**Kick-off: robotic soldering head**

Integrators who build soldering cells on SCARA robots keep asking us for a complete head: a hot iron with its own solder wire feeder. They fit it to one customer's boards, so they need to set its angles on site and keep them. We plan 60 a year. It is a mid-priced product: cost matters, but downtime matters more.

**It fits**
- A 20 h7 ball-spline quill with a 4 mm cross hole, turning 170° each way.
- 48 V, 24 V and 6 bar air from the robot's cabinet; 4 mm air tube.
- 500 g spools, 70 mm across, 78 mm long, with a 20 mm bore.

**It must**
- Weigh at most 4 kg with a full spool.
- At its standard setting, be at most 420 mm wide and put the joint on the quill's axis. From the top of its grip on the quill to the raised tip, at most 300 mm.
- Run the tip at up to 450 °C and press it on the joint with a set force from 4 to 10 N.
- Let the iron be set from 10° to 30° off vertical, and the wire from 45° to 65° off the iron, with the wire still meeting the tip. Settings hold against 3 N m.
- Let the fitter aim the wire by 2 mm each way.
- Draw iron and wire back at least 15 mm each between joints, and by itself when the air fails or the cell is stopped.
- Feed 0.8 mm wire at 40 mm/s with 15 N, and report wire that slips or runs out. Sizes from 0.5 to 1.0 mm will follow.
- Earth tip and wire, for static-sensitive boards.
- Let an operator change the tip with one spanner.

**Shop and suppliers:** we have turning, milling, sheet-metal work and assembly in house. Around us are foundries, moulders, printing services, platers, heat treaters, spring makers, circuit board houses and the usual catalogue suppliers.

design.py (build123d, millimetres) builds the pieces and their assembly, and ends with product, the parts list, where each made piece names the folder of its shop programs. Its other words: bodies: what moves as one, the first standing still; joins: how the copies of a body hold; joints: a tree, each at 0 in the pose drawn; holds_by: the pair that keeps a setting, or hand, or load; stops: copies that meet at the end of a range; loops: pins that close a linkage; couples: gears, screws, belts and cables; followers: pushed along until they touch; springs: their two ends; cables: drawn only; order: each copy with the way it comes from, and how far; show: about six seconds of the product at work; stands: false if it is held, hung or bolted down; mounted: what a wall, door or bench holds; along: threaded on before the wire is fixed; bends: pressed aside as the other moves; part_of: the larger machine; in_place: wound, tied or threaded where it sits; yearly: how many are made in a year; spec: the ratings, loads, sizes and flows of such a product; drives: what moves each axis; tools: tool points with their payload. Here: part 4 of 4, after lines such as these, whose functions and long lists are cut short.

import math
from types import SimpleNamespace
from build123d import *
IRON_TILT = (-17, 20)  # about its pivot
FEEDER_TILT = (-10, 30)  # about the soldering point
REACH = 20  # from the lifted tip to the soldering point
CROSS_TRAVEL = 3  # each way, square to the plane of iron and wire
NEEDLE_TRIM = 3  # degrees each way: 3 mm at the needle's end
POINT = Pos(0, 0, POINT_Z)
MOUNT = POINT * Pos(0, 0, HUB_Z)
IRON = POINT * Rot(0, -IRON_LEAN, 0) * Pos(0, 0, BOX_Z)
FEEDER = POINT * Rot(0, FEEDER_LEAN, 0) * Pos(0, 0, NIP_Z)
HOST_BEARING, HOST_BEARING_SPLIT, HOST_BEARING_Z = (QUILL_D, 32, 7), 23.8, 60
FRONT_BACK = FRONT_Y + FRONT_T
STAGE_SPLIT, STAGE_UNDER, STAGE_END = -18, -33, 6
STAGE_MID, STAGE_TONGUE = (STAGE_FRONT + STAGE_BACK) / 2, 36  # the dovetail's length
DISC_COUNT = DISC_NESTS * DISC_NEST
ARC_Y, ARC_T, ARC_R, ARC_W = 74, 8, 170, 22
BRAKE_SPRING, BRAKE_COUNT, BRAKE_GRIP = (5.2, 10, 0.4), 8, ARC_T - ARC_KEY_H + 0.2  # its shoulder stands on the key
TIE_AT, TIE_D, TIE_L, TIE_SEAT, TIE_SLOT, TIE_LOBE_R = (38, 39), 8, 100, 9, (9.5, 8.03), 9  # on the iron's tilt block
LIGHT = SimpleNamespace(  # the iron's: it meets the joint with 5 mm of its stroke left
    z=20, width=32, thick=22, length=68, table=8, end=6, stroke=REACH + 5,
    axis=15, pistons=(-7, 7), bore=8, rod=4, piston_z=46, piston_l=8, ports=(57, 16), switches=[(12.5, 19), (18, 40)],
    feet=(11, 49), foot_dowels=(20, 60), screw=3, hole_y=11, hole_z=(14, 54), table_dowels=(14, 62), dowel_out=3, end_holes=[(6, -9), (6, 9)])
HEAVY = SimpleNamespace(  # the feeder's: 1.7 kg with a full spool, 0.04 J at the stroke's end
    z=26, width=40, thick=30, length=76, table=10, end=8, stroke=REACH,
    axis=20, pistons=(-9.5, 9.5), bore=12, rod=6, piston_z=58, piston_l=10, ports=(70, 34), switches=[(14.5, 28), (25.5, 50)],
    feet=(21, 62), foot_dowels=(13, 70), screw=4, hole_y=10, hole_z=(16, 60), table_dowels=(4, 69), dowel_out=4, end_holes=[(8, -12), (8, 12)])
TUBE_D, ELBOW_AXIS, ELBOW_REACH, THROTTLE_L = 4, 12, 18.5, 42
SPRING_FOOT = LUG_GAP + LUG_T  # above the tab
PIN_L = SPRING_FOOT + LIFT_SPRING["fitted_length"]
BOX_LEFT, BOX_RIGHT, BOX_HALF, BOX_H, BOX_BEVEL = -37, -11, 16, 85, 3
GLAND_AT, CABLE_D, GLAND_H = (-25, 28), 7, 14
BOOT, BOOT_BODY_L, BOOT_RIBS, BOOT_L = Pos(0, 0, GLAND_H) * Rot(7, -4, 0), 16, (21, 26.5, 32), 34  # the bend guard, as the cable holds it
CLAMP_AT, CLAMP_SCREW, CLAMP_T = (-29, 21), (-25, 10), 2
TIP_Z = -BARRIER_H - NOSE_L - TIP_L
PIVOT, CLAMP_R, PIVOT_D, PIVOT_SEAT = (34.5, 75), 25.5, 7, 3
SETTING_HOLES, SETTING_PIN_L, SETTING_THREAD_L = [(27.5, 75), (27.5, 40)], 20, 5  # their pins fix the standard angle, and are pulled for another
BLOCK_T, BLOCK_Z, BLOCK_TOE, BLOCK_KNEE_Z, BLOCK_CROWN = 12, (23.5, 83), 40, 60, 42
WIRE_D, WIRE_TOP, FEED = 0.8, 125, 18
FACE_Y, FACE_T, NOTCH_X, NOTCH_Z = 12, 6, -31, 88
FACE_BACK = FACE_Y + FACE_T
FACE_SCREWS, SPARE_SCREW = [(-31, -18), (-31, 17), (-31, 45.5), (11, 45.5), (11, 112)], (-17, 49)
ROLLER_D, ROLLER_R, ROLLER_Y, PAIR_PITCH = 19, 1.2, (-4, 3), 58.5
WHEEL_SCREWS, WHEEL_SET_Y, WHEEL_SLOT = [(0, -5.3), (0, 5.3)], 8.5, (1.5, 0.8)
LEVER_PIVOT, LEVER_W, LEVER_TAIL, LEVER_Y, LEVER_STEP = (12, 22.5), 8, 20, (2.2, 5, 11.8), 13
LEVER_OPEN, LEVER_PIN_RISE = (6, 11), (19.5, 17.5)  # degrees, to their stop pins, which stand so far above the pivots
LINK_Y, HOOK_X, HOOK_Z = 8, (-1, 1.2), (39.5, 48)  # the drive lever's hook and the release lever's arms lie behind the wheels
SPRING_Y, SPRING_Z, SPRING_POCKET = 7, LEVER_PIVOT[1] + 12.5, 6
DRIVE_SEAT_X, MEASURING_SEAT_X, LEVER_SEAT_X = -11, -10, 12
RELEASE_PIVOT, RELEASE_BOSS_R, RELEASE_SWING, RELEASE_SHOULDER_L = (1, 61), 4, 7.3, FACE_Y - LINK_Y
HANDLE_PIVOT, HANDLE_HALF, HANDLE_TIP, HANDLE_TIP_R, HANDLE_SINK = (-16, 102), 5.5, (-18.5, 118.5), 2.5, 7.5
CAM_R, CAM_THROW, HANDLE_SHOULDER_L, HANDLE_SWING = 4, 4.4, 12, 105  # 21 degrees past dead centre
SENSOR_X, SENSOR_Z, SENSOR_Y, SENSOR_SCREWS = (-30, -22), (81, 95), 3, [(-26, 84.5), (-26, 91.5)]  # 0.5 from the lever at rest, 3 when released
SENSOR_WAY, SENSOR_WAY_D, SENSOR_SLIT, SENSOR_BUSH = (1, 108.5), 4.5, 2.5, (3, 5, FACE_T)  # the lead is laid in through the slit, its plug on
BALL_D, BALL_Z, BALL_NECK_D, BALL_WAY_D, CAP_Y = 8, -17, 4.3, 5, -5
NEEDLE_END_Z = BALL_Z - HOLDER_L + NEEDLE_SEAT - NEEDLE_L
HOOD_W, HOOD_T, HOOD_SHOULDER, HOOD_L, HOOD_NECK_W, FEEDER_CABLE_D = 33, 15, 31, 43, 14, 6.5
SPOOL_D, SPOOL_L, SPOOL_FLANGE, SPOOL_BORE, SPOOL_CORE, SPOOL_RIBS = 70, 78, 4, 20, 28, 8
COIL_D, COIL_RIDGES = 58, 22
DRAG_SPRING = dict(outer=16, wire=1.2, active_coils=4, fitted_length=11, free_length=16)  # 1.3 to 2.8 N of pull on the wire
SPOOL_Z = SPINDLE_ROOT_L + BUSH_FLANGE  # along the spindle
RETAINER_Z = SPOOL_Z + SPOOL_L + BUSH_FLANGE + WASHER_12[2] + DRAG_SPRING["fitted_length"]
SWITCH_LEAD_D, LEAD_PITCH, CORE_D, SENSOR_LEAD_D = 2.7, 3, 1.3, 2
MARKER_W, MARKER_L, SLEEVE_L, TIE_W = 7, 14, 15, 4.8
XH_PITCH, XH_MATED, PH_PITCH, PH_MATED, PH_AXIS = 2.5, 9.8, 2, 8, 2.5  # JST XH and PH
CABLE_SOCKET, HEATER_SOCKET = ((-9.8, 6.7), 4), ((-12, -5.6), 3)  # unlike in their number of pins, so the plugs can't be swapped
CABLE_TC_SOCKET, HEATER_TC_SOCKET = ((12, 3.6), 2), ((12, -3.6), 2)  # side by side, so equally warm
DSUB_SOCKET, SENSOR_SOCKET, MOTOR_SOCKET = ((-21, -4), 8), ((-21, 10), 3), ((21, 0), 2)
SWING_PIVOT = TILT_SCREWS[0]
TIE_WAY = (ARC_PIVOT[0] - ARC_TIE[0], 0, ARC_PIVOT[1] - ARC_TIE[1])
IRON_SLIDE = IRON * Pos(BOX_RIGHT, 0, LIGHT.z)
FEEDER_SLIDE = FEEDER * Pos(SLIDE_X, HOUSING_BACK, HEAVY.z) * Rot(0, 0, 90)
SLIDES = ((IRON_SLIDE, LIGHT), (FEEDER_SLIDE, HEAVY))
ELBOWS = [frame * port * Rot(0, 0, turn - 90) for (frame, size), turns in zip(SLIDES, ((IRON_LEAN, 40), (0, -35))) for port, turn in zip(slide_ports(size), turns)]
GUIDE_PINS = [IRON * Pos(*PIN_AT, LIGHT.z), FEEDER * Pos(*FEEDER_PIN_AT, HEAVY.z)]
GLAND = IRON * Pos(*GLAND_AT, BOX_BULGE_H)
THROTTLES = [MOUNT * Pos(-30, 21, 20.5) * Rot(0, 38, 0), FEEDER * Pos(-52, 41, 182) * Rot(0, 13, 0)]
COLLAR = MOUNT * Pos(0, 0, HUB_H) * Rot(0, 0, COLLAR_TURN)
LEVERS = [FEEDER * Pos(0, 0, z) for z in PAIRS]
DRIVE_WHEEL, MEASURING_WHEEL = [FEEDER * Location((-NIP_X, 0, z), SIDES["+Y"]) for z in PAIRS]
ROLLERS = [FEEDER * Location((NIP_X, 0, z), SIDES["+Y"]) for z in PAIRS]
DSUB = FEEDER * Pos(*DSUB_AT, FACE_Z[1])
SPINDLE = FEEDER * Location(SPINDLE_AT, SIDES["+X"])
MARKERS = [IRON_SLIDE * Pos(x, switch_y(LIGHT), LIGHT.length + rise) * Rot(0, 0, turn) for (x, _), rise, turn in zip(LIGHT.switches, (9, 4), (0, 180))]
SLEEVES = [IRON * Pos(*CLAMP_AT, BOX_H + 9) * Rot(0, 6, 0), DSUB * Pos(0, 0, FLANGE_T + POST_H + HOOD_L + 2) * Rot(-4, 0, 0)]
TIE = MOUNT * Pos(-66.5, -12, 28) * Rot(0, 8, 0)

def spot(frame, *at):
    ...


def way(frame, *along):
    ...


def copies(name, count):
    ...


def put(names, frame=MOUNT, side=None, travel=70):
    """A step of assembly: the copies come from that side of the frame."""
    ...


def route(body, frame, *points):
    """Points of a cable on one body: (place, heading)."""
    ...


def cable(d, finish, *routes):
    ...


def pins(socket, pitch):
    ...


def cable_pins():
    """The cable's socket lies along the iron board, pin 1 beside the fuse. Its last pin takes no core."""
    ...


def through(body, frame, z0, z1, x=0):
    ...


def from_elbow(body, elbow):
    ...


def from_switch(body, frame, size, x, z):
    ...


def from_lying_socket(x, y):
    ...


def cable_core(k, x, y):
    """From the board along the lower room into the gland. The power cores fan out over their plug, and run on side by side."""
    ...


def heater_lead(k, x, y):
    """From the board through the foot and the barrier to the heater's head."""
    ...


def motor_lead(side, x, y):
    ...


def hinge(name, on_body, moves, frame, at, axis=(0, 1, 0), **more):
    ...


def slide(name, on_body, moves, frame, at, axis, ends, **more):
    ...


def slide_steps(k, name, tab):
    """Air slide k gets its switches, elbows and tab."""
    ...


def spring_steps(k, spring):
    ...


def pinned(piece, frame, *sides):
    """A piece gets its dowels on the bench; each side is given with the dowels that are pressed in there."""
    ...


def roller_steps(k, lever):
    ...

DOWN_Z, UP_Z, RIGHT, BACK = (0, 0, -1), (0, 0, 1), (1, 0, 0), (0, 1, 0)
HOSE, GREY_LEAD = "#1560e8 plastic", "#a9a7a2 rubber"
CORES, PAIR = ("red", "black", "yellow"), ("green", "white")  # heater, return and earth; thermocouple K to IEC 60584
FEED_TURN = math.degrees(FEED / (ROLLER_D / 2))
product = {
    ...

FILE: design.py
    "joins": [
        *[[f"{name}-{k}", seat, "press"] for name, numbers, seat in (
            ("Hub dowel", (1, 2), "Top block-1"), ("Front dowel", (1, 2), "Top block-1"), ("Stage dowel", (1, 2), "Hub-1"),
            ("Rear block dowel", (1, 2), "Rear block-1"), ("Arc dowel", (1,), "Rear block-1"), ("Block dowel", (1, 2), "Tilt block-1"), ("Tie rod", (1,), "Tilt block-1"),
            ("Slide dowel", (1, 2), "Slide plate-1"), ("Slide dowel", (3, 4), "Tilt plate-1"), ("Table dowel", (1, 2), "Iron box-1"), ("Table dowel", (3, 4), "Feeder housing-1"),
            ("Face dowel", (1, 2), "Feeder housing-1"), ("Adjuster dowel", (1,), "Adjuster block-1"), ("Lever stop pin", (1, 2, 3, 4), "Face plate-1"),
            ("Barrier insert", (1, 2, 3, 4), "Heat barrier-1"), ("Host bearing inner", (1,), "Host quill-1")) for k in numbers],
        *[[f"Elbow body-{k}", f"Elbow stud-{k}", "press"] for k in (1, 2, 3, 4)],  # sold as one, it swivels stiffly on its seal
        *[[f"Stroke switch-{k}", "Slide body-1" if k < 3 else "Feeder slide body-1", "clamp"] for k in (1, 2, 3, 4)],
        *[[f"Roller bearing outer-{k}", f"Roller-{k}", "glue"] for k in (1, 2)], *[[f"Encoder bearing outer-{k}", "Face plate-1", "glue"] for k in (1, 2)],
        ["Encoder magnet-1", "Encoder shaft-1", "glue"], ["Guide eye-1", "Guide block-1", "press"], ["Inlet guide-1", "Guide block-2", "press"],
        ["Needle-1", "Needle holder-1", "solder"],  # hard silver solder; the two are changed together for another size of wire
        ["R-clip-1", "Spindle-1", "clamp"],
        ["Sensor lead bush-1", "Face plate-1", "press"],
    ],
    "joints": [
        hinge("host rotation", "host", "head", MOUNT, (0, 0, HOST_BEARING_Z + HOST_BEARING[2] / 2), UP_Z, range=[-170, 170], hosted=True),
        *[slide(f"setting pin {k + 1}", "head", f"setting pin {k + 1}", IRON, (x, FRONT_BACK, z), (0, -1, 0), (0, SETTING_PIN_L), loose=True)
          for k, (x, z) in enumerate(SETTING_HOLES)],
        # The tie rod swings the arc with the iron, so the wire stays on the tip; the host's tool offset takes up the point's new place.
        # Beyond 10 degrees of tilt, the spool's arm bars the last 5 degrees of the feeder's way inward.
        hinge("iron tilt", "head", "iron carrier", IRON, (PIVOT[0], FRONT_BACK + BLOCK_T / 2, PIVOT[1]), (0, -1, 0), range=list(IRON_TILT),
              holds_by=["Clamp strap-1", "Tilt block-1"]),
        slide("iron slide", "iron carrier", "iron", IRON_SLIDE, (LIGHT.table, 0, LIGHT.length / 2), DOWN_Z, (0, LIGHT.stroke)),
        slide("feeder cross", "head", "stage", MOUNT, (0, STAGE_MID, STAGE_SPLIT), BACK, (-CROSS_TRAVEL, CROSS_TRAVEL), holds_by=["Stage base-1", "Stage table-1"]),
        hinge("arc swing", "stage", "arc", MOUNT, (SWING_PIVOT[0], ARC_Y, SWING_PIVOT[1]), (0, -1, 0), range=list(IRON_TILT),
              holds_by=["Swing washer-1", "Arc plate-1"]),
        hinge("feeder tilt", "arc", "feeder carrier", POINT, (0, ARC_Y, 0), range=list(FEEDER_TILT), holds_by=["Arc washer-1", "Arc plate-1"]),
        slide("feeder slide", "feeder carrier", "feeder", FEEDER_SLIDE, (HEAVY.table, 0, HEAVY.length / 2), DOWN_Z, (0, HEAVY.stroke)),
        {"name": "needle trim", "type": "ball", "on": "feeder", "moves": "needle", "at": spot(FEEDER, 0, 0, BALL_Z), "axis": way(FEEDER, *DOWN_Z),
         "range": [-NEEDLE_TRIM, NEEDLE_TRIM], "holds_by": ["Needle cap-1", "Needle holder-1"]},
        hinge("wire feed", "feeder", "drive wheel", DRIVE_WHEEL, (0, 0, WHEEL_SET_Y), UP_Z),
        slide("wire", "feeder", "wire", FEEDER, (0, 0, 0), DOWN_Z, (NEEDLE_END_Z - WIRE_TOP, FEED), comes_out=True),
        hinge("measuring wheel", "feeder", "measuring wheel", MEASURING_WHEEL, (0, 0, FACE_Y + FACE_T / 2), UP_Z),
        *[hinge(f"{pair} lever", "feeder", f"{pair} lever", frame, (LEVER_PIVOT[0], SPRING_Y, LEVER_PIVOT[1]), (0, -1, 0), range=[0, opens])
          for pair, frame, opens in zip(("drive", "measuring"), LEVERS, LEVER_OPEN)],
        *[hinge(f"{pair} roller", f"{pair} lever", f"{pair} roller", frame, (0, 0, 0), UP_Z) for pair, frame in zip(("drive", "measuring"), ROLLERS)],
        hinge("release", "feeder", "release lever", FEEDER, (RELEASE_PIVOT[0], (LINK_Y + FACE_Y) / 2, RELEASE_PIVOT[1]), range=[0, RELEASE_SWING]),
        hinge("release handle", "feeder", "release handle", FEEDER, (HANDLE_PIVOT[0], SPRING_Y, HANDLE_PIVOT[1]), (0, -1, 0), range=[0, HANDLE_SWING],
              holds_by=["Release handle-1", "Release lever-1"]),
        hinge("spool", "feeder", "spool", SPINDLE, (0, 0, SPOOL_Z + SPOOL_L / 2), UP_Z, holds_by=["Drag washer-1", "Spool bush-2"]),
    ],
    # The flanks of the arc's slot take the tie rod, which slides endwise between them when the cross stage is set.
    "loops": [{"between": ["arc", "iron carrier"], "type": "slot", "at": spot(IRON, TIE_AT[0], ARC_Y + ARC_T / 2, TIE_AT[1]), "axis": way(MOUNT, *TIE_WAY), "along": list(BACK)}],
    "stops": [
        *[{"joint": "iron tilt", "at": end, "between": ["Tilt block-1", "Tilt screw-2"]} for end in IRON_TILT],
        *[{"joint": "arc swing", "at": end, "between": ["Arc plate-1", "Swing drag screw-1"]} for end in IRON_TILT],
        *[{"joint": "feeder tilt", "at": end, "between": [f"Arc clamp screw-{k + 1}", "Arc plate-1"]} for k, end in enumerate(FEEDER_TILT)],
        *[{"joint": "feeder cross", "at": end, "between": ["Stage table-1", "Stage base-1"]} for end in (-CROSS_TRAVEL, CROSS_TRAVEL)],
        *[{"joint": "iron slide", "at": end, "between": ["Slide table-1", "Slide body-1"]} for end in (0, LIGHT.stroke)],
        *[{"joint": "feeder slide", "at": end, "between": ["Feeder slide table-1", "Feeder slide body-1"]} for end in (0, HEAVY.stroke)],
        {"joint": "drive lever", "at": LEVER_OPEN[0], "between": ["Drive lever-1", "Lever stop pin-1"]},
        {"joint": "measuring lever", "at": LEVER_OPEN[1], "between": ["Roller lever-1", "Lever stop pin-2"]},
        *[{"joint": "release handle", "at": end, "between": ["Release handle-1", f"Lever stop pin-{k}"]} for k, end in ((3, 0), (4, HANDLE_SWING))],
        {"joint": "release", "at": 0, "between": ["Release lever-1", "Lever stop-1"]},
        {"joint": "release", "at": RELEASE_SWING, "between": ["Release lever-1", "Guide block-2"]},
    ],
    "couples": [
        {"follows": "wire", "drive": "wire feed", "between": ["Solder wire-1", "Drive blade-1"], "friction": True, "ratio": FEED / FEED_TURN},
        {"follows": "drive roller", "drive": "wire", "between": ["Roller-1", "Solder wire-1"], "friction": True, "ratio": -FEED_TURN / FEED},
        {"follows": "measuring wheel", "drive": "wire", "between": ["Measuring wheel-1", "Solder wire-1"], "friction": True, "ratio": FEED_TURN / FEED},
        {"follows": "measuring roller", "drive": "wire", "between": ["Roller-2", "Solder wire-1"], "friction": True, "ratio": -FEED_TURN / FEED},
    ],
    "followers": [{"joint": "release", "between": ["Release lever-1", "Release handle-1"], "toward": -1},
                  {"joint": "drive lever", "between": ["Drive lever-1", "Release lever-1"], "toward": -1},
                  {"joint": "measuring lever", "between": ["Roller lever-1", "Release lever-1"], "toward": -1}],
    "bends": [["Solder wire-1", "Needle-1"], ["Solder wire-1", "Needle holder-1"]],
    "springs": [
        *[{"copy": spring, "from": [f"{body} carrier", spot(frame, 0, 0, SPRING_FOOT)], "to": [body, spot(frame, 0, 0, PIN_L)]}
          for spring, body, frame in zip(("Lift spring-1", "Feeder spring-1"), ("iron", "feeder"), GUIDE_PINS)],
        {"copy": "Drive spring-1", "from": ["feeder", spot(FEEDER, DRIVE_SEAT_X, SPRING_Y, SPRING_Z)], "to": ["drive lever", spot(FEEDER, LEVER_SEAT_X, SPRING_Y, SPRING_Z)]},
        {"copy": "Measuring spring-1", "from": ["release lever", spot(LEVERS[1], MEASURING_SEAT_X, SPRING_Y, SPRING_Z)],
         "to": ["measuring lever", spot(LEVERS[1], LEVER_SEAT_X, SPRING_Y, SPRING_Z)]},
        {"copy": "Drag spring-1", "from": ["feeder", spot(SPINDLE, 0, 0, RETAINER_Z - DRAG_SPRING["fitted_length"])], "to": ["feeder", spot(SPINDLE, 0, 0, RETAINER_Z)]},
    ],
    "drives": [
        {"joint": "iron slide", "by": ["Slide body-1", "Slide table-1"], "rated": 37, "peak": 45, "speed": 150},  # on the rods' side, at 5 and 6 bar
        {"joint": "feeder slide", "by": ["Feeder slide body-1", "Feeder slide table-1"], "rated": 85, "peak": 102, "speed": 150},
        {"joint": "wire feed", "by": ["Gearhead-1", "Motor shaft-1"], "rated": 0.3, "peak": 0.6, "speed": 276},  # 46 mm of wire a second
    ],
    "tools": [{"on": "Tip-1", "at": spot(IRON, 0, 0, TIP_Z), "payload_kg": 0}],
    # Supply: all rails come from the host's cabinet, whose stop button cuts the heater and the 24 V, and vents both slides.
    #   48 V, 2.7 A, switched by the temperature controller: black cable, iron board J1 (4 pins), 4 A fuse, J2 (3 pins), the heater's thermal fuse, heater
    #   Thermocouple: heater, J4, J3 beside it, the black cable's screened KX extension pair, the controller's compensated input
    #   Earth: black cable, J1; from there the board's screws and the box, and J2, the heater's flange, nose and tip
    #   24 V, 0.5 A: grey cable, D-sub, feeder board J1, 1 A fuse; the bridge U2 drives the feed motor at J2; J3 feeds the lever sensor
    #   5 V, 15 mA: regulator U3 on the feeder board, for the wire encoder U1
    #   Signals in the grey cable, all 24 V: feed and back reach U2 through dividers; U4 sends the encoder's tracks; the sensor's goes straight back
    #   Earth: a core of its own in the grey cable, J1, a standoff, face plate, needle and wire; it is not joined to the 24 V return
    #   24 V, 4 x 10 mA: the stroke switches, each on a lead of its own to the host's inputs
    #   Air, 6 bar: two tubes to each slide from the host's 5/3 valves, which throttle their exhausts. The iron's down stroke comes through
    #   a regulator, 2.5 bar at most: with 3 N of weight, less the spring's 15 N, 1.6 to 2.2 bar press the tip on with 4 to 10 N, to within 1 N.
    #   Without air the springs lift iron (9 N against 3.5) and feeder (28 N against 16). A broken thermocouple makes the controller
    #   cut the heater; a shorted one, or a switch that sticks, opens the thermal fuse before the barrier is harmed.
    "cables": [
        cable(CABLE_D, "black rubber",
              through("iron", GLAND, -5, GLAND_H - 4), through("iron", GLAND * BOOT, 4, BOOT_L), route("iron", IRON, ((*CLAMP_AT, BOX_H), UP_Z), ((*CLAMP_AT, BOX_H + 5), UP_Z)),
              through("iron", SLEEVES[0], 0, SLEEVE_L),
              route("head", MOUNT, ((-88.8, 21, 41), (0.2, 0, 1)), ((-81, 21, 68), (0.4, 0, 1)))),
        *[cable(CORE_D, f"{colour} {skin}", lead(k, *pin))
          for lead, skin, power, sense, colours in ((cable_core, "plastic", cable_pins(), CABLE_TC_SOCKET, CORES + PAIR),
                                                    (heater_lead, "glass fibre braid", pins(HEATER_SOCKET, XH_PITCH), HEATER_TC_SOCKET, CORES[::-1] + PAIR[::-1]))
          for k, (pin, colour) in enumerate(zip(power + pins(sense, PH_PITCH), colours))],
        cable(FEEDER_CABLE_D, "#77777b rubber", through("feeder", DSUB, HOOD_L - 7, HOOD_L + 5), through("feeder", SLEEVES[1], 0, SLEEVE_L),
              route("feeder", FEEDER, ((-12, 36, 218), (0, 0.2, 1)), ((-13, 39, 250), (-0.1, 0, 1)))),
        *[cable(1, "grey plastic", from_lying_socket(x, y), route("feeder", DSUB, (((k - 3.5) * 1.4, 1.4 * (-1) ** k, -8), UP_Z))) for k, (x, y) in enumerate(pins(DSUB_SOCKET, PH_PITCH))],
        *[cable(CORE_D, f"{colour} plastic", motor_lead(side, *pin)) for side, pin, colour in zip((-1, 1), pins(MOTOR_SOCKET, PH_PITCH), ("red", "black"))],
        cable(SENSOR_LEAD_D, GREY_LEAD, from_lying_socket(*SENSOR_SOCKET[0]), route(
            "feeder", FEEDER, ((SENSOR_WAY[0], FACE_BACK + 6, SENSOR_WAY[1] - 6), UP_Z), ((SENSOR_WAY[0], FACE_BACK, SENSOR_WAY[1]), (0, -1, 0)),
            ((SENSOR_WAY[0], FACE_Y, SENSOR_WAY[1]), (0, -1, 0)), ((-5, 5.5, 110), (-1, 0, 0.3)), ((-20, 5.5, 112.5), (-1, 0, 0)),
            ((-27, 6, 105), DOWN_Z), ((-27, 6, SENSOR_Z[1]), DOWN_Z))),
        *[cable(SWITCH_LEAD_D, GREY_LEAD, from_switch("iron carrier", *SLIDES[0], x, z), through("iron carrier", MARKERS[k], 0, MARKER_L),
                through("head", TIE, -TIE_W / 2, TIE_W / 2, (k - 0.5) * LEAD_PITCH), route("head", MOUNT, ((k * LEAD_PITCH - 44, -12, 68), (0.8, 0, 1))))
          for k, (x, z) in enumerate(LIGHT.switches)],
        *[cable(SWITCH_LEAD_D, GREY_LEAD, from_switch("feeder carrier", *SLIDES[1], x, z),
                route("feeder carrier", FEEDER, ((2 * k - 3, 47 + 4 * k, 190), (-0.1, 0, 1)), ((2 * k - 8, 47 + 4 * k, 250), (-0.1, 0, 1))))
          for k, (x, z) in enumerate(HEAVY.switches)],
        cable(TUBE_D, HOSE, from_elbow("iron carrier", ELBOWS[0]), through("head", THROTTLES[0], -THROTTLE_L / 2, THROTTLE_L / 2), route("head", MOUNT, ((-2, 21, 50), (1, 0, 0.8)), ((14, 21, 68), (0.6, 0, 1)))),
        cable(TUBE_D, HOSE, from_elbow("iron carrier", ELBOWS[1]), route("iron carrier", MOUNT, ((-46.5, 37, -46), (-0.45, 0.1, 1))),
              route("head", MOUNT, ((-45.5, 34, -5), (0.45, -0.1, 1)), ((-24, 33, 21), (0.8, 0, 1)), ((5, 33, 50), (1, 0, 0.8)), ((21, 33, 68), (0.6, 0, 1)))),
        cable(TUBE_D, HOSE, from_elbow("feeder carrier", ELBOWS[2]), route("feeder carrier", FEEDER, ((-56, 46, 142), (-0.3, -0.2, 1))),
              through("feeder carrier", THROTTLES[1], -THROTTLE_L / 2, THROTTLE_L / 2), route("feeder carrier", FEEDER, ((-42, 41, 250), UP_Z))),
        cable(TUBE_D, HOSE, from_elbow("feeder carrier", ELBOWS[3]),
              route("feeder carrier", FEEDER, ((-49, 40, 100), (-0.25, 0.15, 1)), ((-46, 55, 155), (0, 0.1, 1)), ((-39, 54, 215), (0.15, 0, 1)), ((-35, 54, 250), UP_Z))),
        cable(WIRE_D, "tin", route("spool", FEEDER, ((42, 35, 191.5), (-0.8, -0.9, -0.4))), route("feeder", FEEDER, ((4, 0, 158), (-0.3, 0, -1))),
              route("wire", FEEDER, ((0, 0, WIRE_TOP), DOWN_Z))),
    ],
    # Every screw that is not loosened to make a setting gets medium thread lock. Every lead goes in with its plug on.
    "order": [
        put(["Host bearing outer-1", "Host bearing inner-1"]), put("Host quill-1", MOUNT, "-Z", 90),
        put("Collar-1", MOUNT, "-Z"), put("Collar screw-1", COLLAR, "+X"), put("Collar screw-2", COLLAR, "-Y"),
        {"group": "mount", "steps": [
            put("Top block-1"), put(copies("Hub dowel", 2), MOUNT, "+Z"), put(copies("Front dowel", 2), MOUNT, "-Y"),
            pinned("Hub-1", MOUNT, ("-Z", copies("Stage dowel", 2))), put("@Hub-1", MOUNT, "+Z"), put(copies("Top block screw", 2), MOUNT, "-Z"),
            put(["Stage base-1", "Stage table-1", "Stage lock-1"], MOUNT, "-Z"), put(copies("Stage screw", 4), MOUNT, "+Z"),
            {"group": "arc", "steps": [
                put("Rear block-1"), put(copies("Rear block dowel", 2), MOUNT, "+Z"), put("Arc dowel-1", MOUNT, "+Y"), put("Arc plate-1", MOUNT, "+Y"),
                *[put(copy, MOUNT, "+Y") for copy in ("Swing washer-1", "Arc screw-1", "Swing drag washer-1", *copies("Disc spring", DISC_COUNT), "Swing drag screw-1")]]},
            put("@arc", MOUNT, "-Z"), put(copies("Rear block screw", 4), MOUNT, "-Z")]},
        put("@mount", MOUNT, "-Z"), put("Hub cap-1", MOUNT, "+X"), put("Quill screw-1", MOUNT, "+X"), put(copies("Hub nut", 2), MOUNT, "+X"), put(copies("Hub clamp screw", 2), MOUNT, "-X"),
        {"group": "wire drive", "steps": [
            put("Face plate-1"), put(copies("Lever stop pin", 4), FEEDER, "-Y"), put("Spare screw-1", FEEDER, "-Y"),
            put(["Gearhead-1", "Feed motor-1", "Motor shaft-1"], FEEDER, "+Y"), put(copies("Motor screw", 4), FEEDER, "-Y"),
            {"group": "drive wheel", "steps": [put("Drive hub-1"), put("Drive blade-1", FEEDER, "-Y"), put("Drive cap-1", FEEDER, "-Y"), put(copies("Drive cap screw", 2), FEEDER, "-Y")]},
            put("@drive wheel", FEEDER, "-Y"), put("Hub set screw-1", FEEDER, "+X"),
            put(["Encoder bearing outer-1", "Encoder bearing inner-1"], FEEDER, "-Y"), put("Bearing shim-1", FEEDER, "+Y"),
            put(["Encoder bearing outer-2", "Encoder bearing inner-2"], FEEDER, "+Y"), put("Encoder shaft-1", FEEDER, "+Y"), put("Encoder magnet-1", FEEDER, "+Y"),
            put("Lever stop-1", FEEDER, "-Y"), put(copies("Stop screw", 2), FEEDER, "+Y"),
            *roller_steps(1, "Drive lever-1"), put("@lever 1", FEEDER, "-Y"), put("Lever pivot-1", FEEDER, "-Y"), put("Drive spring-1", FEEDER, "-X"),
            put("Release lever-1", FEEDER, "-Y"), put("Release pivot-1", FEEDER, "-Y"), put("Release handle-1", FEEDER, "-Y"), put("Handle pivot-1", FEEDER, "-Y"),
            put("Measuring wheel-1", FEEDER, "-Y"), put("Wheel screw-1", FEEDER, "-Y"),
            put("Measuring spring-1", FEEDER, "+X"), *roller_steps(2, "Roller lever-1"), put("@lever 2", FEEDER, "+X"), put("Lever pivot-2", FEEDER, "-Y"),
            pinned("Adjuster block-1", FEEDER, ("+Y", "Adjuster dowel-1")),
            put("@Adjuster block-1", FEEDER, "-Y"), put("Adjuster block screw-1", FEEDER, "-Y"), put("Adjuster-1", FEEDER, "-X"),
            {"group": "lower guide", "steps": [put("Guide block-1"), put("Guide eye-1", FEEDER, "+Z")]},
            {"group": "upper guide", "steps": [put("Guide block-2"), put("Inlet guide-1", FEEDER, "+Z")]},
            put("@lower guide", FEEDER, "-Y"), put("@upper guide", FEEDER, "-Y"), put(copies("Guide screw", 4), FEEDER, "+Y"),
            put("Sensor lead bush-1", FEEDER, "+Y"), put("Lever sensor-1", FEEDER, "-Y"), put(copies("Sensor screw", 2), FEEDER, "-Y"),
            put(copies("Standoff", 2), FEEDER, "+Y"), put("Feeder board-1", FEEDER, "+Y"), put(copies("Feeder board screw", 2), FEEDER, "+Y"),
            put("Needle seat-1", FEEDER, "-Y"), put("Seat screw-1", FEEDER, "-Y"),
            {"group": "needle", "steps": [put("Needle holder-1"), put("Needle-1", FEEDER, "-Z")]},
            put("@needle", FEEDER, "-Y"), put("Needle cap-1", FEEDER, "-Y"), put(copies("Needle clamp screw", 2), FEEDER, "-Y")]},
        {"group": "feeder", "steps": [
            *slide_steps(2, "Feeder slide", "Feeder tab-1"), pinned("Tilt plate-1", FEEDER, ("-Y", ["Slide dowel-3", "Slide dowel-4"])),
            put("@Tilt plate-1", FEEDER, "+Y"), put(["Slide screw-3", "Slide screw-4"], FEEDER, "+Y"), *spring_steps(2, "Feeder spring-1"),
            pinned("Feeder housing-1", FEEDER, ("+Y", ["Table dowel-3", "Table dowel-4"]), ("-Y", copies("Face dowel", 2))),
            put("@Feeder housing-1", FEEDER, "-Y"), put(copies("Housing screw", 4), FEEDER, "-Y"),
            put("Motor cover-1", FEEDER, "+Y"), put(copies("Motor cover screw", 4), FEEDER, "-Y"),
            put(["@wire drive", "Feeder socket-1"], FEEDER, "-Y", 90),  # the socket is plugged to the board on the bench
            put(copies("Face screw", len(FACE_SCREWS)), FEEDER, "-Y"), put(copies("Socket post", 2), FEEDER, "+Z"),
            put(["Feeder plug-1", *copies("Thumb screw", 2)], FEEDER, "+Z"),
            put("Spool arm-1", FEEDER, "-X"), put(copies("Arm screw", 2), FEEDER, "-X"), put("Spindle-1", FEEDER, "+X"), put("Spindle screw-1", FEEDER, "-X")]},
        put("@feeder", MOUNT, "-Y", 130),
        put(copies("Arc washer", 2), MOUNT, "+Y"), put(copies("Arc clamp screw", 2), MOUNT, "+Y"),
        *[put(copy, MOUNT, "+Y") for copy in ("Brake washer-1", *copies("Brake spring", BRAKE_COUNT), "Brake screw-1")],
        {"group": "iron", "steps": [
            put("Iron box-1"), put(copies("Table dowel", 2), IRON, "+X"), pinned("Heat barrier-1", IRON, ("-Z", copies("Barrier insert", 4))),
            put("@Heat barrier-1", IRON, "-Z"), put(copies("Barrier screw", 2), IRON, "-Z"), put("Heater-1", IRON, "-Z"), put("Nose-1", IRON, "-Z", 90),
            put(copies("Nose screw", 4), IRON, "-Z"), put("Tip-1", IRON, "-Z"), put("Tip nut-1", IRON, "-Z", 90),
            put("Cable gland-1", IRON, "+Z"), put("Cable clamp-1", IRON, "+Z"), put("Cable clamp screw-1", IRON, "+Z"),
            put("Iron board-1", IRON, "-X"), put(copies("Iron board screw", 2), IRON, "-X"), put("Iron cover-1", IRON, "-X"), put(copies("Cover screw", 5), IRON, "-X")]},
        {"group": "iron carrier", "steps": [
            *slide_steps(1, "Slide", "Spring tab-1"),
            {"group": "wedge", "steps": [
                put("Tilt block-1"), put("Tie rod-1", IRON, "+Y"), put(copies("Block dowel", 2), IRON, "-X"), pinned("Slide plate-1", IRON, ("-X", copies("Slide dowel", 2))),
                put("@Slide plate-1", IRON, "-X"), put(copies("Slide plate screw", 2), IRON, "-X")]},
            put("@wedge", IRON, "+X"), put(copies("Slide screw", 2), IRON, "+X"), *spring_steps(1, "Lift spring-1"),
            put("Pivot bush-1", IRON, "-Y"), put("Front plate-1", IRON, "-Y"), put(copies("Setting pin", 2), IRON, "-Y"),
            put("Clamp strap-1", IRON, "+X"), put(copies("Tilt screw", 2), IRON, "-Y")]},
        put("@iron carrier", MOUNT, "-Y", 130), put(copies("Front screw", 2), MOUNT, "-Y"),
        put("@iron", IRON, "-X", 100), put(copies("Box screw", 2), IRON, "-X"),
        {"group": "spool", "steps": [put(["Spool reel-1", "Solder coil-1"]), put("Spool bush-1", SPINDLE, "-Z"), put("Spool bush-2", SPINDLE, "+Z")]},
        put("@spool", SPINDLE, "+Z", 150), put("Drag washer-1", SPINDLE, "+Z"), put("Drag spring-1", SPINDLE, "+Z"), put("Retainer-1", SPINDLE, "+Z"),
        put("Retainer screw-1", SPINDLE, "-Y"), put("R-clip-1", SPINDLE, "-X"),
        put("Throttle-1", MOUNT, "-X"), put("Throttle-2", MOUNT, "+Y"),
        put(copies("Lead marker", 2), IRON, "+Z", 30), put("Cable sleeve-1", IRON, "+Z"), put("Cable sleeve-2", FEEDER, "+Z", 20),
        {"put": ["Cable tie-1"], "in_place": "tied"}, {"put": ["Solder wire-1"], "in_place": "threaded"},
    ],
    "show": [
        {"move": {"setting pin 1": SETTING_PIN_L, "setting pin 2": SETTING_PIN_L, "release handle": HANDLE_SWING}, "seconds": 0.4},
        {"move": {"feeder tilt": 20, "iron tilt": -10, "feeder cross": CROSS_TRAVEL}, "seconds": 0.6},
        {"move": {"feeder tilt": 0, "iron tilt": 0, "feeder cross": 0}, "seconds": 0.6},
        {"move": {"setting pin 1": 0, "setting pin 2": 0, "release handle": 0}, "seconds": 0.4},
        {"move": {"host rotation": 90}, "seconds": 0.8}, {"move": {"iron slide": REACH}, "seconds": 0.5}, {"move": {"feeder slide": REACH}, "seconds": 0.5},
        {"move": {"wire feed": 0.8 * FEED_TURN, "spool": -0.8 * FEED_TURN * ROLLER_D / COIL_D}, "seconds": 0.9, "steady": True}, {"move": {"wire feed": 0, "feeder slide": 0}, "seconds": 0.5},
        {"move": {"iron slide": 0}, "seconds": 0.4}, {"move": {"host rotation": 0}, "seconds": 0.8},
    ],
    "spec": {
        "grams": 3200, "size": [380, None, 295], "volts": 48, "watts": 135, "hot": {"Heater-1": 450},
        "work": [{"drive": "iron slide", "by": "fluid", "out": "iron slide", "travel": LIGHT.stroke, "newtons": 10, "rated": 25},  # at the regulator's 2.5 bar
                 {"drive": "feeder slide", "by": "fluid", "out": "feeder slide", "travel": HEAVY.stroke, "newtons": 16, "rated": 85},  # itself and a full spool
                 {"drive": "wire feed", "by": "motor", "out": "wire", "travel": FEED, "newtons": 15, "rated": 300}],
        "loads": [{"on": "Tip-1", "newtons": 10, "way": list(UP_Z), "at": spot(IRON, 0, 0, TIP_Z)},
                  {"joint": "iron tilt", "newton_metres": 3}, {"joint": "feeder tilt", "newton_metres": 3}],
    },
}
